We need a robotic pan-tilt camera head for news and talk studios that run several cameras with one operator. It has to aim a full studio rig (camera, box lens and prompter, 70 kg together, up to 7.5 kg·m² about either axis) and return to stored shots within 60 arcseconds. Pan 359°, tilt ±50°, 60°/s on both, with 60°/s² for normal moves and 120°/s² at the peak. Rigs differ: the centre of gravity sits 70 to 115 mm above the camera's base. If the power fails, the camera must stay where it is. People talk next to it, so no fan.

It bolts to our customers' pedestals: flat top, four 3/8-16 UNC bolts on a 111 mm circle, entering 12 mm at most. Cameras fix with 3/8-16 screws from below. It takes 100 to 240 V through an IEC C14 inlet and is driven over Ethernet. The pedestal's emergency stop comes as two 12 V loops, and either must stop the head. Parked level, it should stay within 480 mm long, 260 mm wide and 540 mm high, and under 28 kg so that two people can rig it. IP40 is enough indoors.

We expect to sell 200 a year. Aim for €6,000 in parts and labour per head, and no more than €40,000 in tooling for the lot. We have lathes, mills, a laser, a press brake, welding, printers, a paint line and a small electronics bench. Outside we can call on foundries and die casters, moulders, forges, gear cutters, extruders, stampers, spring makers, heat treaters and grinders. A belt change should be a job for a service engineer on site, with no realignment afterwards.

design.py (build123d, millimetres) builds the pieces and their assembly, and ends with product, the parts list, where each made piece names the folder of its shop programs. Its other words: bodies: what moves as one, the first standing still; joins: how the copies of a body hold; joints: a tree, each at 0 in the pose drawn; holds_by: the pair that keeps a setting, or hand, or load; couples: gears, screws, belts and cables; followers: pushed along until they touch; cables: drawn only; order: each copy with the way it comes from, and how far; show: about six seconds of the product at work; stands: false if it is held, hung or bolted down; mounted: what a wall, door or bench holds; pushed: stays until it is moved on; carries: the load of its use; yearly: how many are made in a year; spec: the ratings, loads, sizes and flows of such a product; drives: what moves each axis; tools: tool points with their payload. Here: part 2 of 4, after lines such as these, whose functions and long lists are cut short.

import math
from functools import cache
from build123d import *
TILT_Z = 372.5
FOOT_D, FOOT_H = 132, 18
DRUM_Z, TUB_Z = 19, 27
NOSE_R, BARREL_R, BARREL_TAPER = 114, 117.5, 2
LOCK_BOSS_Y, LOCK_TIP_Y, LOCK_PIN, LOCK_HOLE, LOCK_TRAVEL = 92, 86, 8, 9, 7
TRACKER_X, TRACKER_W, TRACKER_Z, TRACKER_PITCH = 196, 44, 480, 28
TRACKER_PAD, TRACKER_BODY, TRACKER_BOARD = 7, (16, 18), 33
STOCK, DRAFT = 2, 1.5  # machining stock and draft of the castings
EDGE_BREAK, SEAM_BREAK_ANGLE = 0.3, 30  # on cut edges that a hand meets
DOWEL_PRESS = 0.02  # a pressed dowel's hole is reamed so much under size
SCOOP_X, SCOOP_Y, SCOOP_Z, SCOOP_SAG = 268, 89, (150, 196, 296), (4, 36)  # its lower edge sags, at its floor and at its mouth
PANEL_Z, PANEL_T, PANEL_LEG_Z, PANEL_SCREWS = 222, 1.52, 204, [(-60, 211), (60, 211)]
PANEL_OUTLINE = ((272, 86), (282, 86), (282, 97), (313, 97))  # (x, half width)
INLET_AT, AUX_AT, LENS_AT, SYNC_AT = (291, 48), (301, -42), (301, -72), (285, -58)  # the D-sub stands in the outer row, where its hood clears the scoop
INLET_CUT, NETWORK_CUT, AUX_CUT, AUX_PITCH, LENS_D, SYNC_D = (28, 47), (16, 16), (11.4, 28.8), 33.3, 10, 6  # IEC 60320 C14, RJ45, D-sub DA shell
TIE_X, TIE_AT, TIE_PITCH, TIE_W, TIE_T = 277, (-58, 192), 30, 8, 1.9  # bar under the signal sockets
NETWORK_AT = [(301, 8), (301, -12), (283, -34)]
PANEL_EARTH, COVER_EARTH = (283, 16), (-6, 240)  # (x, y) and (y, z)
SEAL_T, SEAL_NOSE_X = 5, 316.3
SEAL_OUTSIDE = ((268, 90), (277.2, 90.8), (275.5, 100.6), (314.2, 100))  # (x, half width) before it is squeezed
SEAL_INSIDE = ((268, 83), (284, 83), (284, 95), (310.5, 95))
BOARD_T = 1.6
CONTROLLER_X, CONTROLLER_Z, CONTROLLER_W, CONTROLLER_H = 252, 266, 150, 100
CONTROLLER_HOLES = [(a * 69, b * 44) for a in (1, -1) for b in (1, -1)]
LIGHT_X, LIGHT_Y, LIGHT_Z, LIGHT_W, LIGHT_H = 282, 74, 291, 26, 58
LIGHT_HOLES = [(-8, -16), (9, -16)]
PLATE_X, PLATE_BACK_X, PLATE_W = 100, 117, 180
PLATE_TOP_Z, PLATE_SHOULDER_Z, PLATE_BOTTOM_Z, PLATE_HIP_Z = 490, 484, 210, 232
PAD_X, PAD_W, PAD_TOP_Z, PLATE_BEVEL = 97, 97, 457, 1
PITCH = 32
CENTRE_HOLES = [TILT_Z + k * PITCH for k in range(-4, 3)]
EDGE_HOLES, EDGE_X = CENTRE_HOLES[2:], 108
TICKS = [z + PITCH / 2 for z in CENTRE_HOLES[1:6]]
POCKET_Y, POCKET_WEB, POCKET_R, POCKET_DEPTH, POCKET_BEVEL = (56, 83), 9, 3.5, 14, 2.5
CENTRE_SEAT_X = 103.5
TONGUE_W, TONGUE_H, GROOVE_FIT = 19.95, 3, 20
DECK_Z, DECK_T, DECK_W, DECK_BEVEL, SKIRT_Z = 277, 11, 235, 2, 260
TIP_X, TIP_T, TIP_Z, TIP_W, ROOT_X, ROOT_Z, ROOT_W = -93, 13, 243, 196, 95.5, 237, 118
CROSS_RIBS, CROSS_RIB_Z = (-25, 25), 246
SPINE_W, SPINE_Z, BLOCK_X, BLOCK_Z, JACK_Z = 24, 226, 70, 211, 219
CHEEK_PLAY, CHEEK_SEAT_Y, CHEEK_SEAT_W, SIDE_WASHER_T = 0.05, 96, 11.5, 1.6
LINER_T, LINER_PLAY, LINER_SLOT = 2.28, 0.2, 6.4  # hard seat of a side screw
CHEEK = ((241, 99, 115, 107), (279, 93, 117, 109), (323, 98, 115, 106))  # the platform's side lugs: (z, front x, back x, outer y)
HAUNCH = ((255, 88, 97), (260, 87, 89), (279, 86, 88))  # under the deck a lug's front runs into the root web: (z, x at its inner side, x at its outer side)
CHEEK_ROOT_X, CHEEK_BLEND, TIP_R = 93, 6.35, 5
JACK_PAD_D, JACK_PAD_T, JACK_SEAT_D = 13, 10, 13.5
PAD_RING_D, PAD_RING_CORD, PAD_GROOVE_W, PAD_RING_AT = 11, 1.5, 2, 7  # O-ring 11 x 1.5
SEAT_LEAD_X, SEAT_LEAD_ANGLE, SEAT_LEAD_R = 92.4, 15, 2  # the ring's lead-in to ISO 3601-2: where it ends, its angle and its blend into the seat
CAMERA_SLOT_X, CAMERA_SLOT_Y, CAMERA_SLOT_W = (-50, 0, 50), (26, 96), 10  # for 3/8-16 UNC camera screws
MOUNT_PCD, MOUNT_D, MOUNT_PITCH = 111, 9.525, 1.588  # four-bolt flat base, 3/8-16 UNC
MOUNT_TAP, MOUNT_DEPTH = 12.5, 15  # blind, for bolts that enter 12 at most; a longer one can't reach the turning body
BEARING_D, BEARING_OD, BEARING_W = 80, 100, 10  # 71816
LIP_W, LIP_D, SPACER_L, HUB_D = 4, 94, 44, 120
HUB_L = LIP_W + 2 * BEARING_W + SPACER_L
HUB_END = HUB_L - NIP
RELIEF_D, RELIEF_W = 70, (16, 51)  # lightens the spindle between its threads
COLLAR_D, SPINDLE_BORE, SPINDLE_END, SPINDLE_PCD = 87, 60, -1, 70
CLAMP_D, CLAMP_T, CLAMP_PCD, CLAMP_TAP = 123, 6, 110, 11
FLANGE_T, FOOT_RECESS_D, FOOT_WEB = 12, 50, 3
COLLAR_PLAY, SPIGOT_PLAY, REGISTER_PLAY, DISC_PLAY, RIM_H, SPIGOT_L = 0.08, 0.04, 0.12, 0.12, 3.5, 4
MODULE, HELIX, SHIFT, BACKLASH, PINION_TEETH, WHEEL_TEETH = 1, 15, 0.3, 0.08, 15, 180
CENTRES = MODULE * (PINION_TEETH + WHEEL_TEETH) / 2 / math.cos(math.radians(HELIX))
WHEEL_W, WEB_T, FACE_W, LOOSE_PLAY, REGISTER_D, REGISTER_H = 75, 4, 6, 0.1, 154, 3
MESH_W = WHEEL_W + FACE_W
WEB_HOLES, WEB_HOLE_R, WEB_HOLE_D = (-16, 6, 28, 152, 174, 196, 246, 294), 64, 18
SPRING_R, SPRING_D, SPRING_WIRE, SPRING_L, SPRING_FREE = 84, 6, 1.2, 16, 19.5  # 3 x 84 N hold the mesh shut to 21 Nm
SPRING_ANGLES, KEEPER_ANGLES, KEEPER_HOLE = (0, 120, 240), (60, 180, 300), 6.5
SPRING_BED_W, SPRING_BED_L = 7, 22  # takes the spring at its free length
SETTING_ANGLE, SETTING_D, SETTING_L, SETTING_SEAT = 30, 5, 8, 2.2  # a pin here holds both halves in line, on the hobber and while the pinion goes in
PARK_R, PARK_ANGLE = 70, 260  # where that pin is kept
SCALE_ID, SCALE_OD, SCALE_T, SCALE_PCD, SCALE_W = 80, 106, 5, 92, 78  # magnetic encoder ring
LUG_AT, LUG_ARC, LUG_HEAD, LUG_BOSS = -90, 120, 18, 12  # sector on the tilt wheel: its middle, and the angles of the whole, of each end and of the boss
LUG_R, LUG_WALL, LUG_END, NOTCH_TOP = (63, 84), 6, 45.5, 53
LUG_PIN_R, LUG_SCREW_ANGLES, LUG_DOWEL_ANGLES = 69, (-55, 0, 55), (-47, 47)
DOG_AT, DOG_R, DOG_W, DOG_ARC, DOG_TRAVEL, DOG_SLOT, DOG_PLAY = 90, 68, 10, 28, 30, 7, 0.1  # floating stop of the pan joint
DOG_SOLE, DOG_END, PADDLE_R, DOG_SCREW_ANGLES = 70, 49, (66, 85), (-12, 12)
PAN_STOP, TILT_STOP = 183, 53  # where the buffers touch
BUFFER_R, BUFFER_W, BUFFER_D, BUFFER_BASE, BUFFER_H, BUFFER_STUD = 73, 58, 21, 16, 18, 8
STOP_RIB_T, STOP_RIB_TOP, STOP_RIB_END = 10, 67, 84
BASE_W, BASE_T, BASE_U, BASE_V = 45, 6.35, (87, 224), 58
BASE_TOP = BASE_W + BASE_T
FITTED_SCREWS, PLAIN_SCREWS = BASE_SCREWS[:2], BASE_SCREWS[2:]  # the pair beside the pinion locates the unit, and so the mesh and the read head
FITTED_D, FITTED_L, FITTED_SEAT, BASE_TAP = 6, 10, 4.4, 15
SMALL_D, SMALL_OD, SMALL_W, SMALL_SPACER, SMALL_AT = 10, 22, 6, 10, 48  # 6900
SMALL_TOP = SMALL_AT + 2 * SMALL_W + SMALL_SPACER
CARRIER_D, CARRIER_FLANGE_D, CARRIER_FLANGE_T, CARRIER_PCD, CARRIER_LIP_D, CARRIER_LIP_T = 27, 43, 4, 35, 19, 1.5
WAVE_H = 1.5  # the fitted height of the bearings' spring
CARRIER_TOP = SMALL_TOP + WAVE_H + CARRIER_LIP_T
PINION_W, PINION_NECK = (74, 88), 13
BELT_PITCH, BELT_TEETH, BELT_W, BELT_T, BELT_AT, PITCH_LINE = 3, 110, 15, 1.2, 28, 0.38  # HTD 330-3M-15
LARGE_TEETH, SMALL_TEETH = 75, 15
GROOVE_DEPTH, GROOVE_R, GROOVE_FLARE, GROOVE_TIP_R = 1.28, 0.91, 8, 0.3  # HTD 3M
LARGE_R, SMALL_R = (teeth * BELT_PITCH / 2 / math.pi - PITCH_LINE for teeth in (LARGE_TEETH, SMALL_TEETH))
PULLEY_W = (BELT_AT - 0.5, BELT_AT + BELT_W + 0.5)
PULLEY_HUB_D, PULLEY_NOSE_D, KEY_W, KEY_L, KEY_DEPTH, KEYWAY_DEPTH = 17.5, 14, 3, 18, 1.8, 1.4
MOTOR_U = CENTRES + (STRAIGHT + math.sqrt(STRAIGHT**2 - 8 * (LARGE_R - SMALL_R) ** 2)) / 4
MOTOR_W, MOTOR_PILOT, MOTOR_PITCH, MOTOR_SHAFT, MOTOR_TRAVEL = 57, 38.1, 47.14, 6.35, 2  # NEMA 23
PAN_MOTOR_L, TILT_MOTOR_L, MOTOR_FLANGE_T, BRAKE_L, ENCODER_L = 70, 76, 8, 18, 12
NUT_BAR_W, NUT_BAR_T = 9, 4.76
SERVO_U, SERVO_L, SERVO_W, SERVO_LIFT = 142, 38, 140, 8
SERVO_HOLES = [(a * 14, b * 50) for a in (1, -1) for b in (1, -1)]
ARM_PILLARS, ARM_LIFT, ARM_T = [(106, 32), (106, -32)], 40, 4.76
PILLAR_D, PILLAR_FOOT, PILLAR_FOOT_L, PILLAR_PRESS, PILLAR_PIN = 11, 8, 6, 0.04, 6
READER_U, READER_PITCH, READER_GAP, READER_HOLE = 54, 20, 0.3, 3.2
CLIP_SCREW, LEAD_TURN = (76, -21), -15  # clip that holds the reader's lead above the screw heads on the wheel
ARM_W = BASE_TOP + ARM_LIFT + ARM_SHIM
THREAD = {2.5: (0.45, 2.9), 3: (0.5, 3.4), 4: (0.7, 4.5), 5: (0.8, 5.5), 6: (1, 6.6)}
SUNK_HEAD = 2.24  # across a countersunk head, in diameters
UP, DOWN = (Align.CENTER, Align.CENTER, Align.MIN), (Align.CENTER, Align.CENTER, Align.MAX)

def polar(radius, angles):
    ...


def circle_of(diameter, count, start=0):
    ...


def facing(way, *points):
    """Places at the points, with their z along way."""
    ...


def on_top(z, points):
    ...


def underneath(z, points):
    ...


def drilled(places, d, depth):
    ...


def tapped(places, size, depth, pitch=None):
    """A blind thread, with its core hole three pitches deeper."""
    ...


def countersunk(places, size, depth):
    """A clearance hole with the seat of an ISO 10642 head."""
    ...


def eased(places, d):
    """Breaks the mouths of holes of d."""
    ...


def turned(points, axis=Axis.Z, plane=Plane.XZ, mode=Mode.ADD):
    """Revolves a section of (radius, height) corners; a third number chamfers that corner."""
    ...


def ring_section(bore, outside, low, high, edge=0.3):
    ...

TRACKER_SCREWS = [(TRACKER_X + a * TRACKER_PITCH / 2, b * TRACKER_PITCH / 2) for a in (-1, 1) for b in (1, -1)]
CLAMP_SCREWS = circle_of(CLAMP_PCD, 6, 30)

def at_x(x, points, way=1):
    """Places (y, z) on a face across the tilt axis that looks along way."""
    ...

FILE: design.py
def make_tracker_bezel():
    """The funnel round the tracking camera, flush with the crown."""
    with BuildPart() as bezel:
        with BuildSketch(Plane.XY.offset(TRACKER_Z)):
            with Locations((TRACKER_X, 0)):
                RectangleRounded(TRACKER_W - 0.8, TRACKER_W - 0.8, 2)
        extrude(amount=12)
        with BuildSketch(Plane.YZ.offset(TRACKER_X)):
            with Locations((0, TILT_Z)):
                Circle(BARREL_R - 0.3)
            with Locations((0, TRACKER_Z + 10)):
                RectangleRounded(TRACKER_W - 0.6, 20, 4.5, mode=Mode.INTERSECT)
        extrude(amount=TRACKER_W, both=True, mode=Mode.INTERSECT)
        with Locations((TRACKER_X, 0, TRACKER_Z)):
            Box(TRACKER_BOARD + 0.4, TRACKER_BOARD + 0.4, BOARD_T, align=UP, mode=Mode.SUBTRACT)
            Cylinder(15.2, 3, align=UP, mode=Mode.SUBTRACT)
            Cylinder(14, 5, align=UP, mode=Mode.SUBTRACT)
        with Locations((TRACKER_X, 0, TRACKER_Z + 4.5)):
            Cone(14, 20.5, 5.5, align=UP, mode=Mode.SUBTRACT)
        with BuildSketch(Plane.XY.offset(TRACKER_Z + 4.5)):  # scallops that open from the screws into the funnel
            with Locations((TRACKER_X, 0)), PolarLocations(TRACKER_PITCH / math.sqrt(2), 4, 45):
                Polygon(*polar(2.6, (-60, 60)), (-9, 8.2), (-9, -8.2), align=None)
        extrude(amount=8, mode=Mode.SUBTRACT)
        drilled(on_top(TRACKER_Z + 12, TRACKER_SCREWS), 3.2, 12)
        drilled(on_top(TRACKER_Z + 12, TRACKER_SCREWS), 5.4, 8)
    return bezel.part


def shelf_outline():
    with BuildSketch() as shelf:
        Polygon(*[(x, -y) for x, y in PANEL_OUTLINE], *PANEL_OUTLINE[::-1], align=None)
        fillet(shelf.vertices().filter_by(lambda v: v.X > PANEL_OUTLINE[0][0]), 2)
        for points, size in (([INLET_AT], INLET_CUT), (NETWORK_AT, NETWORK_CUT), ([AUX_AT], AUX_CUT)):
            with Locations(*points):
                RectangleRounded(*size, 0.8, mode=Mode.SUBTRACT)
        with Locations(AUX_AT):
            SlotCenterToCenter(AUX_PITCH, 3.2, rotation=90, mode=Mode.SUBTRACT)
        for points, d in (([LENS_AT], LENS_D + 0.3), ([SYNC_AT], SYNC_D + 0.3), ([PANEL_EARTH], THREAD[4][1])):
            with Locations(*points):
                Circle(d / 2, mode=Mode.SUBTRACT)
    return shelf.sketch


AUX_SCREWS = [(AUX_AT[0], AUX_AT[1] + side * AUX_PITCH / 2) for side in (1, -1)]
PANEL_TOP = PANEL_Z + PANEL_T


def make_connector_panel():
    """A shelf under the pod, with the sockets looking down"""
    (bend_x, half), *_ = PANEL_OUTLINE
    with BuildPart() as panel:
        with BuildSketch(Plane.XZ) as section:
            Polygon((SCOOP_X, PANEL_LEG_Z), (SCOOP_X + PANEL_T, PANEL_LEG_Z), (SCOOP_X + PANEL_T, PANEL_Z), (bend_x, PANEL_Z), (bend_x, PANEL_TOP), (SCOOP_X, PANEL_TOP), align=None)
            for corner, radius in (((SCOOP_X + PANEL_T, PANEL_Z), PANEL_T), ((SCOOP_X, PANEL_TOP), 2 * PANEL_T)):
                fillet(section.vertices().sort_by_distance(corner)[0], radius)
        extrude(amount=half, both=True)
        fillet(panel.edges().filter_by(Axis.X).group_by(Axis.Z)[0], 5)
        with BuildSketch(Plane.XY.offset(PANEL_Z)):
            add(shelf_outline())
        extrude(amount=PANEL_T)
        drilled(at_x(SCOOP_X + PANEL_T, PANEL_SCREWS), THREAD[4][1], PANEL_T)
    return panel.part


def seal_outline():
    mirrored = lambda points: [(x, -y) for x, y in points]
    with BuildSketch() as outline:
        with BuildLine():
            Polyline(*SEAL_OUTSIDE[::-1], *SEAL_INSIDE, *mirrored(SEAL_INSIDE[::-1]), *mirrored(SEAL_OUTSIDE))
            ThreePointArc(SEAL_OUTSIDE[-1], (SEAL_NOSE_X, 0), *mirrored(SEAL_OUTSIDE[-1:]))
        make_face()
        fillet(outline.vertices().group_by(Axis.X)[-1], 3)
        fillet(outline.vertices().filter_by(lambda v: v.X < SEAL_OUTSIDE[-1][0] - 10), 1)
    return outline.sketch


def make_panel_seal():
    """Foam on the panel's rim. Pod and cover squeeze its edge, which closes the room behind the sockets"""
    with BuildPart() as seal:
        extrude(seal_outline(), SEAL_T, dir=(0, 0, 1))
    return seal.part


def tie_bar_outline():
    with BuildSketch() as bar:
        SlotCenterToCenter(TIE_PITCH, TIE_W)
        with GridLocations(TIE_PITCH, 0, 2, 1):
            Circle(THREAD[3][1] / 2, mode=Mode.SUBTRACT)
    return bar.sketch


def make_tie_bar():
    """Bridges two bosses in the scoop. The network, stop and lens leads are tied to it, so that their plugs carry no pull."""
    with BuildPart() as bar:
        extrude(tie_bar_outline(), TIE_T)
    return bar.part


def bare_board(width, height, holes):
    with BuildPart() as board:
        with BuildSketch():
            RectangleRounded(width, height, 2)
            with Locations(*holes):
                Circle(1.6, mode=Mode.SUBTRACT)
        extrude(amount=BOARD_T)
    return board.part


def make_controller_board():
    return bare_board(CONTROLLER_W, CONTROLLER_H, CONTROLLER_HOLES)


def make_servo_board():
    return bare_board(SERVO_L, SERVO_W, SERVO_HOLES)


def make_light_board():
    return bare_board(LIGHT_W, LIGHT_H, LIGHT_HOLES)


# ================================================================ cradle


def plate_outline(run_out=0):
    """run_out: lengthens it downward, as the bevel of its front edge runs."""
    half, hip, bottom = PLATE_W / 2, PLATE_HIP_Z - run_out, PLATE_BOTTOM_Z - run_out
    with BuildSketch() as outline:
        with BuildLine():
            ThreePointArc((half, PLATE_SHOULDER_Z), (0, PLATE_TOP_Z), (-half, PLATE_SHOULDER_Z))
            ThreePointArc((half, hip), (0, bottom), (-half, hip))
            for y in (half, -half):
                Line((y, hip), (y, PLATE_SHOULDER_Z))
        make_face()
        fillet(outline.vertices(), 2)
    return outline.sketch


def pad_outline():
    """The arched pad down the middle of the back plate; it runs out at the bottom."""
    low = PLATE_BOTTOM_Z - PAD_W
    with BuildSketch() as pad:
        with Locations((0, (PAD_TOP_Z + low) / 2)):
            SlotOverall(PAD_TOP_Z - low, PAD_W, rotation=90)
    return pad.sketch


def pocket_outlines():
    """Two columns of four, between the edge holes; the top pair follows the pad's arch."""
    inner, outer = POCKET_Y
    with BuildSketch() as pockets:
        for z in EDGE_HOLES[:-1]:
            low, high, top = z + POCKET_WEB / 2, z + PITCH - POCKET_WEB / 2, z == EDGE_HOLES[-2]
            Polygon((inner + top, low), (outer, low), (outer, high - top), (inner - 5 * top, high + 3 * top), align=None)
        fillet(pockets.vertices(), POCKET_R)
        mirror(about=Plane.YZ)
    return pockets.sketch


def make_back_plate():
    with BuildPart() as plate:
        with BuildSketch(Plane.YZ.offset(PLATE_X)):
            add(plate_outline(PITCH))
        extrude(amount=PLATE_BACK_X - PLATE_X)
        chamfer(plate.faces().sort_by(Axis.X)[0].edges(), PLATE_BEVEL)
        with BuildSketch(Plane.YZ.offset(PLATE_X)):
            add(pocket_outlines())
        extrude(amount=POCKET_DEPTH, mode=Mode.SUBTRACT)
        chamfer([edge for wire in plate.faces().sort_by(Axis.X)[0].inner_wires() for edge in wire.edges()], POCKET_BEVEL)
        with BuildSketch(Plane.YZ.offset(PAD_X)):
            add(pad_outline())
        extrude(amount=PLATE_X - PAD_X)
        chamfer(plate.faces().sort_by(Axis.X)[0].edges(), PLATE_BEVEL)
        with BuildSketch(Plane.YZ.offset(PAD_X)):
            add(plate_outline())
        extrude(amount=PLATE_BACK_X - PAD_X, mode=Mode.INTERSECT)
        with Locations((PLATE_BACK_X, 0, TILT_Z)):  # groove for the flange's tongue
            Box(2 * TONGUE_H + 0.4, GROOVE_FIT, 400, mode=Mode.SUBTRACT)
        chamfer(plate.edges().group_by(Axis.X)[-1], EDGE_BREAK)
        centre = at_x(PAD_X, [(0, z) for z in CENTRE_HOLES], -1)
        drilled(centre, THREAD[6][1], PLATE_BACK_X - PAD_X)
        drilled(centre, 11, CENTRE_SEAT_X - PAD_X)
        eased(centre, 11)
        for side in (1, -1):
            edge_holes = facing((0, side, 0), *[(EDGE_X, side * PLATE_W / 2, z) for z in EDGE_HOLES])
            tapped(edge_holes, 6, 17)
            eased(edge_holes, 6)
        with BuildSketch(Plane.YZ.offset(PAD_X)):  # the five height marks
            with Locations(*[(0, z) for z in TICKS]):
                SlotOverall(9, 1.2)
        extrude(amount=0.4, mode=Mode.SUBTRACT)
    return plate.part


def web(rows, thickness_at, corner=2):
    """A cast wall across the platform, lofted through rows (z, half width); thickness_at gives its two faces at a height."""
    with BuildPart() as wall:
        for z, half in rows:
            front, back = thickness_at(z)
            with BuildSketch(Plane.XY.offset(z)):
                with Locations(((front + back) / 2, 0)):
                    RectangleRounded(back - front, 2 * half, corner)
        loft(ruled=True)
    return wall.part


def cheek(side, rows):
    """Part of a side lug, through rows (z, front x at its inner side, front x at its outer side). Its back and its sides are drafted from the deck."""
    for z, inner_front, outer_front in rows:
        root, end = CHEEK[1], CHEEK[2 * (z > CHEEK[1][0])]
        back, outer = (a + (b - a) * (z - root[0]) / (end[0] - root[0]) for a, b in zip(root[2:], end[2:]))
        inner = PLATE_W / 2 - STOCK - 1 + abs(z - root[0]) * math.tan(math.radians(DRAFT))
        with BuildSketch(Plane.XY.offset(z)) as section:
            Polygon(*[(x, side * y) for x, y in ((inner_front, inner), (back, inner), (back, outer), (outer_front, outer))][::side], align=None)
            fillet(section.vertices(), 1.5)
        yield Plane.XY.offset(z) * section.sketch_local.face()


@cache
def platform_casting():
    top, half, lean = DECK_Z + STOCK, DECK_W / 2, math.tan(math.radians(DRAFT))
    drafted = lambda front, back: lambda z: (front + (top - z) * lean, back - (top - z) * lean)
    with BuildPart() as platform:
        with BuildSketch(Plane.XY.offset(top)):
            with Locations(((TIP_X + ROOT_X) / 2, 0)):
                RectangleRounded(ROOT_X - TIP_X - 2, DECK_W - 1.5, TIP_R)
        extrude(amount=SKIRT_Z - top, taper=DRAFT)
        with BuildSketch(Plane.XY.offset(SKIRT_Z)):  # hollow under the deck
            with Locations(((TIP_X + ROOT_X) / 2, 0)):
                RectangleRounded(ROOT_X - TIP_X - 16, DECK_W - 14, 6)
        extrude(amount=DECK_Z - DECK_T - SKIRT_Z, taper=10, mode=Mode.SUBTRACT)
        add(web([(top, half), (SKIRT_Z - 1, half - 0.6), (TIP_Z, TIP_W / 2)], drafted(TIP_X, TIP_X + TIP_T), TIP_R))
        add(web([(top, half - 3), (SKIRT_Z + 1, half - 4), (ROOT_Z, ROOT_W / 2)], drafted(ROOT_X - 11, ROOT_X)))
        for x in CROSS_RIBS:
            add(web([(top - 3, half - 3), (SKIRT_Z + 1, half - 4), (CROSS_RIB_Z, SPINE_W)], drafted(x - 3.5, x + 3.5)))
        with BuildPart(mode=Mode.PRIVATE) as spine:  # deepens toward the root, and ends in the jacking block
            with BuildSketch(Plane.XY.offset(top - 1)):
                with Locations(((TIP_X + ROOT_X + 1.5) / 2, 0)):
                    Rectangle(ROOT_X - TIP_X - 2.5, SPINE_W + 2)
            extrude(amount=BLOCK_Z - top + 1, taper=1.1)
            with BuildSketch(Plane.XZ):
                Polygon((TIP_X, TIP_Z + 1), (TIP_X, BLOCK_Z - 1), (BLOCK_X + 0.5, BLOCK_Z - 1), (BLOCK_X, SPINE_Z), align=None)
            extrude(amount=SPINE_W, both=True, mode=Mode.SUBTRACT)
        add(spine.part)
        toe, *above = [(z, front, front) for z, front, *_ in CHEEK]
        for side in (1, -1):
            for rows in ([toe, *HAUNCH], above):
                loft(list(cheek(side, rows)), ruled=True)
            with BuildSketch(Plane.XY.offset(top)):  # stock for the blend at the lug's root
                with Locations((CHEEK_ROOT_X, side * (PLATE_W / 2 - STOCK + CHEEK[1][3]) / 2)):
                    Rectangle(2 * CHEEK_BLEND, CHEEK[1][3] - PLATE_W / 2)
            extrude(amount=CHEEK_BLEND - 1, taper=8)
    return platform.part


CAMERA_SLOTS = [(x, side * sum(CAMERA_SLOT_Y) / 2) for x in CAMERA_SLOT_X for side in (1, -1)]
CAMERA_SLOT_L = CAMERA_SLOT_Y[1] - CAMERA_SLOT_Y[0]
CHEEK_FACE_X, CHEEK_BESIDE = ROOT_X + 1, CHEEK[1][3] + 1


def deck_outline():
    """Round the tip and along both sides; it runs out past the root."""
    with BuildSketch() as outline:
        with Locations((TIP_X, 0)):
            RectangleRounded(PLATE_BACK_X - TIP_X, DECK_W, TIP_R, align=(Align.MIN, Align.CENTER))
    return outline.sketch


def jack_seat_section():
    """Half the seat of the jack pad, as (x, radius). Its mouth is wider than the O-ring, and draws it in."""
    radius, floor = JACK_SEAT_D / 2, ROOT_X - JACK_PAD_T
    mouth = radius + (ROOT_X - SEAT_LEAD_X) * math.tan(math.radians(SEAT_LEAD_ANGLE))
    with BuildSketch() as section:
        Polygon((floor, 0), (ROOT_X, 0), (ROOT_X, mouth), (SEAT_LEAD_X, radius), (floor, radius), align=None)
        fillet(section.vertices().sort_by_distance((SEAT_LEAD_X, radius))[0], SEAT_LEAD_R)
    return section.sketch


def make_platform():
    with BuildPart() as bevel:
        with Locations((0, 0, DECK_Z)):
            Box(2 * CHEEK_FACE_X, DECK_W + 2, DECK_BEVEL, align=DOWN)
        with BuildSketch(Plane.XY.offset(DECK_Z - DECK_BEVEL)):
            add(deck_outline())
        extrude(amount=DECK_BEVEL, taper=45, mode=Mode.SUBTRACT)
    with BuildPart() as platform:
        add(platform_casting())
        with BuildSketch(Plane.XZ) as facing_cut:  # the deck, faced up to the lugs with a blend
            with Locations((CHEEK_ROOT_X, DECK_Z)):
                Rectangle(200, 60, align=(Align.MAX, Align.MIN))
            fillet(facing_cut.vertices().sort_by_distance((CHEEK_ROOT_X, DECK_Z))[0], CHEEK_BLEND)
        extrude(amount=DECK_W, both=True, mode=Mode.SUBTRACT)
        with BuildSketch(Plane.XY.offset(DECK_Z)):  # and between and beside them
            with Locations((CHEEK_ROOT_X, 0)):
                Rectangle(20, DECK_W + 2)
                Rectangle(20, 2 * CHEEK_BESIDE, mode=Mode.SUBTRACT)
                Rectangle(20, PLATE_W + 2 * CHEEK_PLAY)
        extrude(amount=60, mode=Mode.SUBTRACT)
        add(bevel.part, mode=Mode.SUBTRACT)
        with Locations((CHEEK_FACE_X, 0, DECK_Z)):  # the lugs' inner faces
            Box(40, PLATE_W + 2 * CHEEK_PLAY, 100, align=(Align.MIN, Align.CENTER, Align.CENTER), mode=Mode.SUBTRACT)
        with BuildSketch(Plane.XY.offset(DECK_Z)):
            with Locations(*CAMERA_SLOTS):
                SlotOverall(CAMERA_SLOT_L, CAMERA_SLOT_W, rotation=90)
        extrude(amount=-DECK_T, mode=Mode.SUBTRACT)
        deck = platform.faces().filter_by(Plane.XY).sort_by(SortBy.AREA)[-1]
        chamfer([edge for wire in deck.inner_wires() for edge in wire.edges()], EDGE_BREAK)
        for side in (1, -1):  # slots of the side screws, a pitch long
            for y, width in ((PLATE_W / 2 - 3, THREAD[6][1]), (CHEEK_SEAT_Y, CHEEK_SEAT_W)):
                with BuildSketch(Plane.XZ.offset(side * y)):
                    with Locations((EDGE_X, EDGE_HOLES[0] - PITCH / 2)):
                        SlotCenterToCenter(PITCH, width, rotation=90)
                extrude(amount=side * 25, mode=Mode.SUBTRACT)
        drilled(at_x(ROOT_X, [(0, JACK_Z)]), 6, ROOT_X - BLOCK_X + 1)
        revolve(Plane.XZ.shift_origin((0, 0, JACK_Z)) * jack_seat_section(), Axis((0, 0, JACK_Z), (1, 0, 0)), mode=Mode.SUBTRACT)
    return platform.part


def liner_outline():
    with BuildSketch() as outline:
        SlotCenterToCenter(PITCH, CHEEK_SEAT_W - LINER_PLAY)
        SlotCenterToCenter(PITCH, LINER_SLOT, mode=Mode.SUBTRACT)
    return outline.sketch


def make_slot_liner():
    """Spreads a side screw's load along the cast seat of its slot"""
    with BuildPart() as liner:
        extrude(liner_outline(), LINER_T)
    return liner.part


def jack_pad_section():
    return [(0, 0), (JACK_PAD_D / 2, 0, 0.5), (JACK_PAD_D / 2, JACK_PAD_T, 0.5), (0, JACK_PAD_T)]


PAD_GROOVE = (PAD_RING_AT - PAD_GROOVE_W / 2, PAD_RING_AT + PAD_GROOVE_W / 2)


def make_jack_pad():
    """Bears on the back plate for the jacking screw, and bridges its holes. An O-ring keeps it in its seat"""
    with BuildPart() as pad:
        turned(jack_pad_section())
        turned([(r, z) for r, z, _ in ring_section(PAD_RING_D, JACK_SEAT_D, *PAD_GROOVE)], mode=Mode.SUBTRACT)
    return pad.part


# ================================================================ joint (both axes)

SPINDLE_SCREWS, SPINDLE_DOWEL = circle_of(SPINDLE_PCD, 6, 30), polar(SPINDLE_PCD / 2, [60])
SPRING_SPOTS = [Rot(Z=angle) * Pos(SPRING_R, 0) for angle in SPRING_ANGLES]
KEEPERS, SCALE_SCREWS = polar(SPRING_R, KEEPER_ANGLES), circle_of(SCALE_PCD, 3)
SETTING_HOLE, PARK_HOLE = polar(SPRING_R, [SETTING_ANGLE]), polar(PARK_R, [PARK_ANGLE])
MOUNT_HOLES = circle_of(MOUNT_PCD, 4, 45)
LUG_SCREWS, LUG_DOWELS = (polar(LUG_PIN_R, [LUG_AT + a for a in angles]) for angles in (LUG_SCREW_ANGLES, LUG_DOWEL_ANGLES))
DOG_SCREWS = polar(DOG_R, DOG_SCREW_ANGLES)
CARRIER_SCREWS = [(CENTRES + u, v) for u, v in circle_of(CARRIER_PCD, 3)]
MOTOR_SCREWS = [(MOTOR_U + a * MOTOR_PITCH / 2, b * MOTOR_PITCH / 2) for a in (1, -1) for b in (1, -1)]
SERVO_SCREWS = [(SERVO_U + u, v) for u, v in SERVO_HOLES]
READER_SCREWS = [(READER_U, side * READER_PITCH / 2) for side in (1, -1)]
END_W = SPINDLE_END - FLANGE_T

def spindle_face(seat):
    """Holes of a piece that is screwed to the spindle's outer end, with the screws' heads at seat."""
    drilled(on_top(SPINDLE_END, SPINDLE_SCREWS), THREAD[5][1], 30)
    drilled(on_top(seat, SPINDLE_SCREWS), 9.5, 30)
    drilled(on_top(SPINDLE_END, SPINDLE_DOWEL), 4.1, 30)


def labyrinth():
    """The rim that centres a piece on the spindle's collar and runs inside the housing's lip."""
    return [(LIP_D / 2 - 0.5, SPINDLE_END - 0.5), (LIP_D / 2 - 0.5, SPINDLE_END + RIM_H, 0.3), (COLLAR_D / 2, SPINDLE_END + RIM_H, 0.5), (COLLAR_D / 2, SPINDLE_END)]


def foot_section():
    """A web over the recess closes the hollow spindle."""
    base, r, recess, roof = -DRUM_Z, FOOT_D / 2, FOOT_RECESS_D / 2, SPINDLE_END - FOOT_WEB
    return [(0, roof), (recess, roof), (recess, base, 0.5), (r, base, 1), (r, base + 4), (r - 1, base + 5), (r - 1, SPINDLE_END - 0.5, 0.5), *labyrinth(), (0, SPINDLE_END)]


def make_foot():
    with BuildPart() as foot:
        turned(foot_section())
        spindle_face(SPINDLE_END - 10)
        drilled(underneath(-DRUM_Z, MOUNT_HOLES), round(MOUNT_D - MOUNT_PITCH, 1), MOUNT_DEPTH)
        drilled(underneath(-DRUM_Z, MOUNT_HOLES), MOUNT_D, MOUNT_TAP)  # four-bolt flat base, 3/8-16 UNC
    return foot.part


def flange_section():
    return [(0, END_W - TONGUE_H), (FOOT_D / 2, END_W - TONGUE_H), (FOOT_D / 2, SPINDLE_END - 0.5, 0.5), *labyrinth(), (0, SPINDLE_END)]


def make_tilt_flange():
    with BuildPart() as flange:
        turned(flange_section())
        with Locations(*[(0, side * (TONGUE_W + FOOT_D) / 2, END_W) for side in (1, -1)]):  # leaves the tongue standing
            Box(FOOT_D + 2, FOOT_D, TONGUE_H, align=DOWN, mode=Mode.SUBTRACT)
        spindle_face(SPINDLE_END - 6)
        drilled(on_top(SPINDLE_END, [(k * PITCH, 0) for k in (-1, 0, 1)]), 6, FLANGE_T + TONGUE_H)
    return flange.part


def spindle_section(stock=0):
    """stock: left on the journals for grinding."""
    r, bore, collar, seat = BEARING_D / 2 + stock, SPINDLE_BORE / 2, (COLLAR_D - COLLAR_PLAY) / 2, LIP_W + BEARING_W
    waist, run_out = BEARING_D / 2 - 0.3, 1 - stock / 0.15
    return [(bore, SPINDLE_END, 0.5), (collar, SPINDLE_END, 0.5), (collar, LIP_W, 0.3), (r, LIP_W), (r, seat + run_out), (waist, seat + 3), (waist, seat + SPACER_L - 3), (r, seat + SPACER_L - run_out), (r, HUB_END, 0.8 + stock), (bore, HUB_END, 0.5)]


def make_spindle():
    with BuildPart() as spindle:
        turned(spindle_section())
        drilled(on_top(RELIEF_W[1], [(0, 0)]), RELIEF_D, RELIEF_W[1] - RELIEF_W[0])
        for end in (underneath(SPINDLE_END, SPINDLE_SCREWS), on_top(HUB_END, SPINDLE_SCREWS)):
            tapped(end, 5, 12)
        drilled(underneath(SPINDLE_END, SPINDLE_DOWEL) + on_top(HUB_END, SPINDLE_DOWEL), 4 - DOWEL_PRESS, 7)
    return spindle.part


def inner_spacer_section(stock=0):
    """stock: left on the faces. Both spacers are ground together, so that the bearings keep their preload."""
    return ring_section(BEARING_D + 0.3, COLLAR_D - 2, -stock, SPACER_L + stock, 0.3 + stock)


def outer_spacer_section(stock=0):
    return ring_section(LIP_D + 1, BEARING_OD - 0.3, -stock, SPACER_L + stock, 0.3 + stock)


def pinion_spacer_section():
    return ring_section(SMALL_D + 0.2, SMALL_D + 3.6, 0, SMALL_SPACER, 0.05)


def turned_piece(section):
    with BuildPart() as piece:
        turned(section)
    return piece.part


def make_inner_spacer():
    return turned_piece(inner_spacer_section())


def make_outer_spacer():
    return turned_piece(outer_spacer_section())


def make_pinion_spacer():
    return turned_piece(pinion_spacer_section())


def clamp_ring_section():
    return ring_section(LIP_D, CLAMP_D, 0, CLAMP_T)


def make_clamp_ring():
    with BuildPart() as ring:
        turned(clamp_ring_section())
        countersunk(on_top(CLAMP_T, CLAMP_SCREWS), 4, CLAMP_T)
    return ring.part


def pitch_radius(teeth):
    return MODULE * teeth / 2 / math.cos(math.radians(HELIX))


def tip_radius(teeth, shift):
    return pitch_radius(teeth) + MODULE * (1 + shift)


def helical(teeth, shift, hand, low, high, phase=0):
    """Involute teeth of 20 degrees; at the height of the mesh, a tooth stands phase pitches from +x."""
    r, tip = pitch_radius(teeth), tip_radius(teeth, shift)
    root, pressure = tip - 2.25 * MODULE, math.atan(math.tan(math.radians(20)) / math.cos(math.radians(HELIX)))
    base, involute = r * math.cos(pressure), lambda a: math.tan(a) - a
    thick = (math.pi / 2 + 2 * shift * math.tan(math.radians(20)) - BACKLASH / MODULE) / teeth
    half = lambda at: math.degrees(thick + involute(pressure) - involute(math.acos(min(base / at, 1))))
    twist = hand * math.degrees(math.tan(math.radians(HELIX)) / r)
    edges = []
    for k in range(teeth):
        middle = (k + phase) * 360 / teeth + twist * (low - MESH_W)
        rising, falling = ([(*polar(at, [middle + side * half(at)])[0], low) for at in (root, (root + tip) / 2, tip)] for side in (-1, 1))
        edges += [Edge.make_three_point_arc(*rising), Edge.make_line(rising[2], falling[2]), Edge.make_three_point_arc(*falling[::-1]),
                  Edge.make_line(falling[0], (*polar(root, [middle + 360 / teeth - half(root)])[0], low))]
    return Solid.extrude_linear_with_rotation(Face(Wire(edges)), (0, 0, low), (0, 0, high - low), twist * (high - low))


def wheel_section(stock=0):
    """stock: left on spigot and register for grinding."""
    tip, register, web, top = tip_radius(WHEEL_TEETH, -SHIFT), (REGISTER_D - REGISTER_PLAY) / 2, WHEEL_W + WEB_T, MESH_W + REGISTER_H
    bore, spigot, hub = SPINDLE_BORE / 2 - 3, (SPINDLE_BORE - SPIGOT_PLAY) / 2, (COLLAR_D - 1) / 2
    return [(bore, HUB_L - SPIGOT_L), (spigot + stock, HUB_L - SPIGOT_L, 0.5 + stock), (spigot + stock, HUB_L), (hub, HUB_L, 0.3), (hub, WHEEL_W), (tip, WHEEL_W), (tip, MESH_W),
            (register + stock, MESH_W), (register + stock, top, 0.5 + stock), (register - 2.5, top), (register - 2.5, web), (SCALE_OD / 2 + 0.05, web), (SCALE_OD / 2 + 0.05, SCALE_W), (bore, SCALE_W, 0.5)]


def spring_pocket(way):
    """Half a spring's bed: square at the end that the spring pushes on, free at the other."""
    with BuildSketch() as pocket:
        with Locations((0, way * (SPRING_L / 2 - 1.7))):
            SlotOverall(SPRING_D + 4, 3.4)
        with Locations((0, way * (SPRING_L - SPRING_BED_L - 0.1) / 2)):
            SlotOverall(SPRING_BED_L, SPRING_BED_W, rotation=90)
    return pocket.sketch


def spring_pockets(way):
    with BuildSketch(Plane.XY.offset(MESH_W)) as pockets:
        with Locations(*SPRING_SPOTS):
            add(spring_pocket(way))
    return pockets.sketch


POCKET_SINK = SPRING_D / 2 + 0.2


def dog_arc(angle, width, middle=0):
    """A curved slot on the circle of the stop dog's track."""
    with BuildSketch() as slot:
        SlotArc(Edge.make_three_point_arc(*polar(DOG_R, (middle - angle / 2, middle, middle + angle / 2))), width)
    return slot.sketch


def dog_track():
    return dog_arc(DOG_ARC + 2 * DOG_TRAVEL, DOG_SLOT, DOG_AT)


def make_wheel():
    """The fast half of the split output wheel; it also clamps the bearings' inner rings. Both halves are hobbed as a pinned pair, and stay together; their teeth are hardened."""
    tip = tip_radius(WHEEL_TEETH, -SHIFT)
    with BuildPart() as wheel:
        turned([(tip - 3 if r == tip else r, *rest) for r, *rest in wheel_section()])
        drilled(on_top(SCALE_W, SPINDLE_SCREWS), THREAD[5][1], 15)
        drilled(underneath(HUB_L, SPINDLE_DOWEL), 4.1, SCALE_W - HUB_L)
        drilled(on_top(SCALE_W, SCALE_SCREWS), 3, SCALE_W - WHEEL_W)
        drilled(on_top(MESH_W, polar(WEB_HOLE_R, WEB_HOLES)), WEB_HOLE_D, FACE_W)
        drilled(on_top(MESH_W, LUG_SCREWS), THREAD[5][1], FACE_W)
        drilled(on_top(MESH_W, LUG_DOWELS), 4.1, FACE_W)
        drilled(on_top(MESH_W, KEEPERS + SETTING_HOLE + PARK_HOLE), 4, FACE_W)
        drilled(on_top(MESH_W, SETTING_HOLE), SETTING_D - 0.2, SETTING_SEAT + 0.6)
        drilled(on_top(MESH_W, SETTING_HOLE), SETTING_D, SETTING_SEAT)
        extrude(spring_pockets(1), -POCKET_SINK, mode=Mode.SUBTRACT)
        with BuildSketch(Plane.XY.offset(WHEEL_W)):
            add(dog_track())
        extrude(amount=WEB_T, mode=Mode.SUBTRACT)
        with BuildPart():
            add(helical(WHEEL_TEETH, -SHIFT, -1, WHEEL_W, MESH_W))
            drilled(on_top(MESH_W, [(0, 0)]), 2 * (tip - 3), FACE_W)
    return wheel.part


LOOSE_TOP = MESH_W + FACE_W - LOOSE_PLAY


def make_loose_wheel():
    """The springs turn it against the pinion's other flanks, which takes up the backlash."""
    with BuildPart() as wheel:
        add(helical(WHEEL_TEETH, -SHIFT, -1, MESH_W, LOOSE_TOP))
        drilled(on_top(LOOSE_TOP, [(0, 0)]), REGISTER_D, FACE_W)
        drilled(on_top(LOOSE_TOP, KEEPERS), KEEPER_HOLE, FACE_W)
        drilled(on_top(LOOSE_TOP, SETTING_HOLE), SETTING_D, FACE_W)
        extrude(spring_pockets(-1), POCKET_SINK, mode=Mode.SUBTRACT)
    return wheel.part


def make_backlash_spring():
    with BuildPart() as spring:
        turned([(SPRING_D / 2 - SPRING_WIRE, 0), (SPRING_D / 2, 0), (SPRING_D / 2, SPRING_L), (SPRING_D / 2 - SPRING_WIRE, SPRING_L)])
    return spring.part


def wedge(start, end):
    return [(0, 0), *polar(3 * LUG_R[1], (start, (start + end) / 2, end))]


def lug_outline():
    """A thin wall, thickened at both ends and in the middle."""
    (inner, outer), half = LUG_R, LUG_ARC / 2
    with BuildSketch() as hollows:
        Circle(outer - LUG_WALL)
        Polygon(*wedge(LUG_BOSS / 2, half - LUG_HEAD), align=None, mode=Mode.INTERSECT)
        fillet(hollows.vertices().sort_by(Axis.X)[1:], 6)
        mirror(about=Plane.XZ)
    with BuildSketch() as outline:
        Circle(outer)
        Polygon(*wedge(-half, half), align=None, mode=Mode.INTERSECT)
        Circle(inner, mode=Mode.SUBTRACT)
        add(hollows.sketch, mode=Mode.SUBTRACT)
        fillet(outline.vertices().filter_by(lambda v: abs(v.Y) > 1 and not inner + 1 < math.hypot(v.X, v.Y) < outer - 1), 1.5)
    return outline.sketch


def make_stop_lug():
    """A sector on the tilt wheel. Its ends meet the buffers; its wall keeps the lock pin out over the whole travel, but for one notch with the cradle level."""
    with BuildPart() as lug:
        with BuildSketch(Plane.XY.offset(LUG_END)):
            add(lug_outline())
        extrude(amount=WHEEL_W - LUG_END)
        tapped(on_top(WHEEL_W, polar(LUG_PIN_R, LUG_SCREW_ANGLES)), 5, 14)
        drilled(on_top(WHEEL_W, polar(LUG_PIN_R, LUG_DOWEL_ANGLES)), 4 - DOWEL_PRESS, 8)
        with Locations((LUG_R[1], 0, NOTCH_TOP)):
            Box(LUG_R[1], LOCK_HOLE, NOTCH_TOP - LUG_END, align=DOWN, mode=Mode.SUBTRACT)
    return lug.part


DOG_TOP, DOG_SHOULDER = WHEEL_W + WEB_T + DOG_PLAY, WHEEL_W - DOG_PLAY


def on_paddle(side, along):
    """A place on one face of the dog's paddle. The face is parallel to the housing's rib when its buffer touches that."""
    turn = side * (180 + DOG_TRAVEL - PAN_STOP)
    foot = Vector(along, -side * (BUFFER_H + STOP_RIB_T / 2), BUFFER_W)
    return Location(Plane(foot.rotate(Axis.Z, turn), z_dir=Vector(0, side, 0).rotate(Axis.Z, turn)))


DOG_BUFFERS = [on_paddle(side, BUFFER_R) for side in (1, -1)]


def paddle_outline():
    inner, outer = PADDLE_R
    corners = [on_paddle(side, along).position for side, along in ((-1, inner - 10), (-1, outer + 10), (1, outer + 10), (1, inner - 10))]
    with BuildSketch() as outline:
        Circle(outer)
        Polygon(*[(corner.X, corner.Y) for corner in corners], align=None, mode=Mode.INTERSECT)
        split(bisect_by=Plane.YZ.offset(inner), keep=Keep.TOP)
    return outline.sketch


def shoe_outline():
    with BuildSketch() as outline:
        add(dog_arc(DOG_ARC, DOG_W))
        add(paddle_outline())
        fillet(outline.vertices().filter_by(lambda v: DOG_R + DOG_W / 2 - 1.5 < v.X < DOG_R + DOG_W / 2), 4.2)
    return outline.sketch


def make_stop_dog():
    """Slides in the pan wheel's track, so that the body turns a little over a full circle before it stops. Its paddle carries a buffer on each face."""
    with BuildPart() as dog:
        for outline, low, high in ((paddle_outline(), DOG_END, DOG_SOLE), (shoe_outline(), DOG_SOLE, DOG_SHOULDER), (dog_arc(DOG_ARC, DOG_SLOT - DOG_PLAY), DOG_SHOULDER, DOG_TOP)):
            with BuildSketch(Plane.XY.offset(low)):
                add(outline)
            extrude(amount=high - low)
        drilled(on_top(DOG_TOP, DOG_SCREWS), 4, DOG_TOP - DOG_SOLE)
        tapped(DOG_BUFFERS, 5, BUFFER_STUD + 1.5)
    return dog.part


# ================================================================ drive unit (both axes)

SHAFT_END = PULLEY_W[0] + 0.5
KEY_TOP = SHAFT_END + 0.5 + KEY_L


def pinion_section(stock=0):
    r, tip = SMALL_D / 2 + stock, tip_radius(PINION_TEETH, SHIFT)
    return [(0, SHAFT_END), (r, SHAFT_END, 0.5 + stock), (r, SMALL_TOP), (PINION_NECK / 2, SMALL_TOP), (PINION_NECK / 2, PINION_W[0]), (tip, PINION_W[0]), (tip, PINION_W[1]), (0, PINION_W[1])]


def make_pinion_shaft():
    with BuildPart() as shaft:
        turned(pinion_section()[:5] + [(0, PINION_W[0])])
        add(helical(PINION_TEETH, SHIFT, 1, *PINION_W))
        tapped(underneath(SHAFT_END, [(0, 0)]), 4, 10)
        with BuildSketch(Plane.YZ.offset(SMALL_D / 2 - KEY_DEPTH)):  # keyway to DIN 6885, open at the end
            with Locations((0, KEY_TOP - KEY_L)):
                SlotOverall(2 * KEY_L, KEY_W, rotation=90)
        extrude(amount=KEY_W, mode=Mode.SUBTRACT)
    return shaft.part


def carrier_section():
    """Under its lip a wave spring presses on the upper bearing, harder than the teeth can thrust."""
    shoulder, lip = BASE_TOP + CARRIER_FLANGE_T, SMALL_TOP + WAVE_H
    return [(SMALL_OD / 2, BASE_TOP, 0.5), (CARRIER_FLANGE_D / 2, BASE_TOP, 0.3), (CARRIER_FLANGE_D / 2, shoulder, 0.3), (CARRIER_D / 2, shoulder), (CARRIER_D / 2, CARRIER_TOP, 0.5),
            (CARRIER_LIP_D / 2, CARRIER_TOP), (CARRIER_LIP_D / 2, lip), (SMALL_OD / 2, lip)]


CARRIER_FLAT = CARRIER_D / 2 + 0.2  # lets the stop lug and the stop dog pass


def make_pinion_carrier():
    with BuildPart() as carrier:
        turned(carrier_section())
        split(bisect_by=Plane.YZ.offset(-CARRIER_FLAT), keep=Keep.TOP)
        drilled(on_top(BASE_TOP + CARRIER_FLANGE_T, circle_of(CARRIER_PCD, 3)), THREAD[4][1], CARRIER_FLANGE_T)
    return carrier.part


def pulley_outline(teeth, radius):
    """HTD 3M: round grooves that flare outward, between rounded tips."""
    centre, (along, across) = radius - GROOVE_DEPTH + GROOVE_R, polar(GROOVE_R, [90 + GROOVE_FLARE])[0]
    with BuildSketch() as groove:
        with BuildLine():
            bottom = ThreePointArc((centre + along, across), (centre - GROOVE_R, 0), (centre + along, -across))
            Polyline(bottom @ 1, bottom @ 1 + bottom % 1, bottom @ 0 - bottom % 0, bottom @ 0)
        make_face()
    with BuildSketch() as outline:
        Circle(radius)
        with PolarLocations(0, teeth):
            add(groove.sketch, mode=Mode.SUBTRACT)
        fillet(outline.vertices().filter_by(lambda v: math.hypot(v.X, v.Y) > radius - 0.01), GROOVE_TIP_R)
    return outline.sketch


def pulley_section(rim=LARGE_R):
    """The nose of its hub clamps the bearings' inner rings."""
    (low, high), hub, nose = PULLEY_W, PULLEY_HUB_D / 2, PULLEY_NOSE_D / 2
    return [(SMALL_D / 2, low, 0.3), (rim, low), (rim, high), (hub, high), (hub, SMALL_AT - 1), (nose, SMALL_AT - 1), (nose, SMALL_AT), (SMALL_D / 2, SMALL_AT, 0.3)]


PULLEY_HOLES, PULLEY_HOLE_D = circle_of(43, 5, 36), 19


def make_large_pulley():
    low, high = PULLEY_W
    with BuildPart() as pulley:
        with BuildSketch(Plane.XY.offset(low)):
            add(pulley_outline(LARGE_TEETH, LARGE_R))
            Circle(PULLEY_HUB_D, mode=Mode.SUBTRACT)
        extrude(amount=high - low)
        turned(pulley_section(PULLEY_HUB_D))
        drilled(on_top(high, PULLEY_HOLES), PULLEY_HOLE_D, high - low)
        with Locations((0, 0, low)):
            Box(SMALL_D / 2 + KEYWAY_DEPTH, KEY_W, SMALL_AT - low, align=(Align.MIN, Align.CENTER, Align.MIN), mode=Mode.SUBTRACT)
    return pulley.part


def drive_plate_outline():
    with BuildSketch() as plate:
        with Locations((sum(BASE_U) / 2, 0)):
            RectangleRounded(BASE_U[1] - BASE_U[0], 2 * BASE_V, 10)
        with Locations((SERVO_U, 0)):
            RectangleRounded(26, 76, 6, mode=Mode.SUBTRACT)
        with Locations((MOTOR_U, 0)):  # the motor slides to tension the belt
            SlotCenterToCenter(2 * MOTOR_TRAVEL, MOTOR_PILOT + 0.4, mode=Mode.SUBTRACT)
    return plate.sketch


def make_drive_plate():
    with BuildPart() as plate:
        with BuildSketch(Plane.XY.offset(BASE_W)):
            add(drive_plate_outline())
            with Locations(*MOTOR_SCREWS):
                SlotCenterToCenter(2 * MOTOR_TRAVEL, THREAD[4][1], mode=Mode.SUBTRACT)
        extrude(amount=BASE_T)
        drilled(on_top(BASE_TOP, [(CENTRES, 0)]), CARRIER_LIP_D, BASE_T)
        drilled(on_top(BASE_TOP, [(CENTRES, 0)]), SMALL_OD, BASE_TOP - SMALL_AT)
        drilled(on_top(BASE_TOP, FITTED_SCREWS), FITTED_D, BASE_T)
        drilled(on_top(BASE_TOP, PLAIN_SCREWS), THREAD[5][1], BASE_T)
        drilled(on_top(BASE_TOP, ARM_PILLARS), PILLAR_FOOT, BASE_T)
        drilled(on_top(BASE_TOP, CARRIER_SCREWS), 4, BASE_T)
        drilled(on_top(BASE_TOP, SERVO_SCREWS), 3, BASE_T)
    return plate.part


def nut_bar_outline():
    with BuildSketch() as bar:
        SlotCenterToCenter(MOTOR_PITCH, NUT_BAR_W)
    return bar.sketch


NUT_BAR_HOLES = [(side * MOTOR_PITCH / 2, 0) for side in (1, -1)]


def make_nut_bar():
    """Takes two screws of the tilt motor behind the drive plate, so that the belt is tensioned from the cover's side."""
    with BuildPart() as bar:
        extrude(nut_bar_outline(), NUT_BAR_T)
        drilled(on_top(NUT_BAR_T, NUT_BAR_HOLES), 4, NUT_BAR_T)
    return bar.part


PILLAR_TOP = ARM_LIFT + ARM_T - 0.2


def pillar_section():
    foot, pin = (PILLAR_FOOT + PILLAR_PRESS) / 2, (PILLAR_PIN - SPIGOT_PLAY) / 2
    return [(0, -PILLAR_FOOT_L), (foot, -PILLAR_FOOT_L, 0.5), (foot, 0), (PILLAR_D / 2, 0), (PILLAR_D / 2, ARM_LIFT), (pin, ARM_LIFT), (pin, PILLAR_TOP, 0.4), (0, PILLAR_TOP)]


def make_arm_pillar():
    """Pressed into the drive plate; its pin puts the encoder arm back in the same place each time."""
    with BuildPart() as post:
        turned(pillar_section())
        tapped(on_top(PILLAR_TOP, [(0, 0)]), 3, 8)
    return post.part


def encoder_arm_outline():
    (u, v), _ = ARM_PILLARS
    with BuildSketch() as arm:
        Polygon((READER_U - 8, -16), (u + 7, -v - 11), (u + 7, v + 11), (READER_U - 8, 16), align=None)
        Polygon((READER_U + 14, -10), (u - 5, -v + 7), (u - 5, v - 7), (READER_U + 14, 10), align=None, mode=Mode.SUBTRACT)
        fillet(arm.vertices(), 5)
    return arm.sketch


def make_encoder_arm():
    with BuildPart() as arm:
        extrude(encoder_arm_outline(), ARM_T)
        drilled(on_top(ARM_T, ARM_PILLARS), PILLAR_PIN, ARM_T)
        drilled(on_top(ARM_T, READER_SCREWS), READER_HOLE, ARM_T)
        drilled(on_top(ARM_T, [CLIP_SCREW]), 3, ARM_T)
    return arm.part


# ================================================================ bought parts


def hex_socket(top, across, depth):
    with BuildSketch(Plane.XY.offset(top)) as socket:
        RegularPolygon(across / 2, 6, major_radius=False)
    extrude(socket.sketch, -depth, mode=Mode.SUBTRACT)


@cache
def cap_screw(size, length):
    """ISO 4762"""
    head, key = {2.5: (4.5, 2), 3: (5.5, 2.5), 4: (7, 3), 5: (8.5, 4), 6: (10, 5)}[size]
    with BuildPart() as screw:
        turned([(0, -length), (size / 2, -length, size / 9), (size / 2, 0), (head / 2, 0), (head / 2, size, size / 10), (0, size)])
        hex_socket(size, key, 0.55 * size)
    return screw.part


@cache
def button_screw(size, length):
    """ISO 7380"""
    rim, high, key = 0.95 * size, 0.55 * size, {3: 2, 4: 2.5}[size]
    with BuildPart() as screw:
        turned([(0, -length), (size / 2, -length, size / 9), (size / 2, 0), (rim, 0), (rim, size / 10), (0.8 * rim, 0.64 * high), (0.45 * rim, high), (0, high)])
        hex_socket(high, key, 0.64 * high)
    return screw.part


def sunk_screw(size, length):
    """ISO 10642"""
    with BuildPart() as screw:
        turned([(0, -length), (size / 2, -length, size / 10), (size / 2, (1 - SUNK_HEAD) * size / 2), (SUNK_HEAD * size / 2, 0), (0, 0)])
        hex_socket(0, {3: 2, 4: 2.5}[size], 0.4 * size)
    return screw.part


def set_screw():
    """ISO 4026 M3 x 5"""
    with BuildPart() as screw:
        turned([(0, -5), (1.5, -5, 0.35), (1.5, 0), (0, 0)])
        hex_socket(0, 1.5, 1.5)
    return screw.part


def tapping_screw(length):
    with BuildPart() as screw:
        turned([(0, -length), (0.3, -length), (1.45, 2.3 - length), (1.45, 0), (2.75, 0), (2.75, 2.4, 1), (0, 2.4)])
    return screw.part


def shoulder_screw(length):
    with BuildPart() as screw:
        turned([(0, -length - 5), (2, -length - 5, 0.4), (2, -length), (2.5, -length), (2.5, 0), (4.5, 0), (4.5, 3, 0.3), (0, 3)])
        hex_socket(3, 2.5, 2)
    return screw.part


FITTED_THREAD = 9.5


def fitted_screw():
    """ISO 7379; its shoulder is f9."""
    shoulder, tip = FITTED_D / 2 - 0.01, -FITTED_L - FITTED_THREAD
    with BuildPart() as screw:
        turned([(0, tip), (2.5, tip, 0.5), (2.5, -FITTED_L), (shoulder, -FITTED_L, 0.3), (shoulder, 0), (5, 0), (5, 4.5, 0.4), (0, 4.5)])
        hex_socket(4.5, 3, 2.5)
    return screw.part


def o_ring(bore, cord):
    with BuildPart() as ring:
        Torus((bore + cord) / 2, cord / 2)
    return ring.part


def dowel(d, length):
    return turned_piece([(0, 0), (d / 2, 0, d / 10), (d / 2, length, d / 10), (0, length)])


def washer(bore, outside, thickness):
    return turned_piece([(bore / 2, 0), (outside / 2, 0), (outside / 2, thickness), (bore / 2, thickness)])


def nut(size, across, height):
    with BuildPart() as hexagon:
        with BuildSketch():
            RegularPolygon(across / 2, 6, major_radius=False)
            Circle(size / 2, mode=Mode.SUBTRACT)
        extrude(amount=height)
    return hexagon.part


def pillar(size, across, length):
    """Hexagon pillar, with a stud below and a thread above."""
    with BuildPart() as post:
        with BuildSketch():
            RegularPolygon(across / 2, 6, major_radius=False)
        extrude(amount=length)
        Cylinder(size / 2, 6, align=DOWN)
        drilled(on_top(length, [(0, 0)]), size, min(length - 1.5, 10))
    return post.part


def main_bearing_ring(outer):
    """71816; the balls are drawn with the outer ring."""
    race, pitch = COLLAR_D / 2, (BEARING_D + BEARING_OD) / 4
    with BuildPart() as ring:
        turned(ring_section(LIP_D - 0.5, BEARING_OD, 0, BEARING_W, 0.5) if outer else ring_section(BEARING_D, 2 * race - 0.5, 0, BEARING_W, 0.5))
        if outer:
            turned([(race - 0.2, 2), (pitch + 3, 2), (pitch + 3, BEARING_W - 2), (race - 0.2, BEARING_W - 2)])
    return ring.part


def small_bearing_ring(outer):
    """6900; seals and balls are drawn with the outer ring, and the balls run in the inner ring's groove"""
    with BuildPart() as ring:
        if outer:
            turned([(6.95, 0.3), (9.4, 0.3), (9.4, 0), (SMALL_OD / 2, 0), (SMALL_OD / 2, SMALL_W), (9.4, SMALL_W), (9.4, SMALL_W - 0.3), (6.95, SMALL_W - 0.3)])
            turned(ring_section(12.9, 14, 2.2, SMALL_W - 2.2))
        else:
            turned(ring_section(SMALL_D, 13.8, 0, SMALL_W))
            turned(ring_section(12.6, 14, 2, SMALL_W - 2), mode=Mode.SUBTRACT)
    return ring.part


MOTOR_FLAT, SHAFT_L, ROTOR_D, ROTOR_WALL = 2.7, 24, 52, 3.5
PULLEY_SCREW_W, PULLEY_SCREW_ANGLES = PULLEY_W[1] + 3.3, (0, 90)
MOTOR_HOLES = [(u - MOTOR_U, v) for u, v in MOTOR_SCREWS]


def rotor_end(length):
    return length - ENCODER_L - BRAKE_L - 1


def motor_case(length, hole):
    """On its mounting face, with the shaft toward -z: flange, stator in a bell-shaped rotor, brake, and the encoder under a cap."""
    r, brake, cap, bell = MOTOR_W / 2 - 0.5, length - ENCODER_L - BRAKE_L, length - ENCODER_L, rotor_end(length)
    with BuildPart() as case:
        with BuildSketch() as outline:
            Rectangle(MOTOR_W, MOTOR_W)
            chamfer(outline.vertices(), 3)
        extrude(amount=MOTOR_FLANGE_T)
        turned([(0, MOTOR_FLANGE_T), (r, MOTOR_FLANGE_T), (r, brake + 1), (r - 1, brake + 1), (r - 1, cap, 0.5), (24, cap), (24, length, 2), (0, length)])
        Cylinder(MOTOR_PILOT / 2, 1.6, align=DOWN)
        drilled(underneath(-1.6, [(0, 0)]), MOTOR_SHAFT + 0.1, length - 6)
        turned(bell_section(bell, 0.5), mode=Mode.SUBTRACT)
        drilled(underneath(0, MOTOR_HOLES), hole, MOTOR_FLANGE_T)
    return case.part


def bell_section(end, play=0):
    outer, inner, mouth, floor = ROTOR_D / 2 + play, ROTOR_D / 2 - ROTOR_WALL - play, MOTOR_FLANGE_T + 2 - play, end - 2.5 - play
    return [(0, floor), (inner, floor), (inner, mouth), (outer, mouth), (outer, end + play), (0, end + play)]


def motor_shaft(length):
    with BuildPart() as shaft:
        turned([(0, -SHAFT_L), (MOTOR_SHAFT / 2, -SHAFT_L, 0.4), (MOTOR_SHAFT / 2, length - 7.7), (0, length - 7.7)])
        turned(bell_section(rotor_end(length)))
        with Locations(*[Rot(Z=angle) * Pos(MOTOR_FLAT, 0, -2.5) for angle in PULLEY_SCREW_ANGLES]):
            Box(2, MOTOR_SHAFT, SHAFT_L, align=(Align.MIN, Align.CENTER, Align.MAX), mode=Mode.SUBTRACT)
    return shaft.part


def pulley_screws(radius):
    return [Rot(Z=angle) * facing((1, 0, 0), (radius, 0, PULLEY_SCREW_W))[0] for angle in PULLEY_SCREW_ANGLES]


def small_pulley():
    low, high = PULLEY_W
    with BuildPart() as pulley:
        with BuildSketch(Plane.XY.offset(low)):
            add(pulley_outline(SMALL_TEETH, SMALL_R))
            Circle(MOTOR_SHAFT / 2, mode=Mode.SUBTRACT)
        extrude(amount=high - low)
        turned([(MOTOR_SHAFT / 2, low - 0.8), (9.5, low - 0.8), (9.5, low), (MOTOR_SHAFT / 2, low)])
        turned([(MOTOR_SHAFT / 2, high), (9.5, high), (9.5, high + 0.8), (8, high + 0.8), (8, high + 5.8), (MOTOR_SHAFT / 2, high + 5.8)])
        drilled(pulley_screws(8), 3, 6)
    return pulley.part


def belt():
    """Its back, lying on the tips of both pulleys."""
    lean = math.degrees(math.acos((LARGE_R - SMALL_R) / (MOTOR_U - CENTRES)))
    with BuildPart() as band:
        with BuildSketch(Plane.XY.offset(BELT_AT)):
            for more, mode in ((BELT_T, Mode.ADD), (0, Mode.SUBTRACT)):
                large = [(CENTRES + u, v) for u, v in polar(LARGE_R + more, (lean, 180, -lean))]
                small = [(MOTOR_U + u, v) for u, v in polar(SMALL_R + more, (-lean, 0, lean))]
                with BuildLine():
                    ThreePointArc(*large)
                    Line(large[2], small[0])
                    ThreePointArc(*small)
                    Line(small[2], large[0])
                make_face(mode=mode)
        extrude(amount=BELT_W)
    return band.part


def parallel_key():
    with BuildPart() as key:
        with BuildSketch(Plane.YZ.offset(SMALL_D / 2 - KEY_DEPTH)):
            with Locations((0, KEY_TOP - KEY_L / 2)):
                SlotOverall(KEY_L, KEY_W, rotation=90)
        extrude(amount=KEY_W)
    return key.part


def encoder_ring():
    with BuildPart() as ring:
        turned(ring_section(SCALE_ID, SCALE_OD, SCALE_W, SCALE_W + SCALE_T))
        countersunk(on_top(SCALE_W + SCALE_T, SCALE_SCREWS), 3, SCALE_T)
    return ring.part


def encoder_reader():
    with BuildPart() as reader:
        with BuildSketch(Plane.XY.offset(SCALE_W + SCALE_T + READER_GAP)):
            with Locations((READER_U, 0)):
                RectangleRounded(16, READER_PITCH + 8, 2)
        extrude(amount=ARM_W - SCALE_W - SCALE_T - READER_GAP)
        drilled(on_top(ARM_W, READER_SCREWS), 3, 6.5)
    return reader.part


def buffer():
    """A hollow barrel of elastomer; the screw in its floor is drawn with it."""
    base, mouth = BUFFER_BASE / 2, 5
    with BuildPart() as barrel:
        with BuildSketch(Plane.XZ):
            with BuildLine():
                Polyline((base, BUFFER_H), (mouth, BUFFER_H), (mouth, 5), (0, 5), (0, -BUFFER_STUD), (2, -BUFFER_STUD), (2.5, 0.5 - BUFFER_STUD), (2.5, 0), (base, 0))
                ThreePointArc((base, 0), (BUFFER_D / 2, BUFFER_H / 2), (base, BUFFER_H))
            make_face()
        revolve(axis=Axis.Z)
        hex_socket(5, 3, 2.5)
    return barrel.part


BUTTON_D, BUTTON_TOP = 15, 12
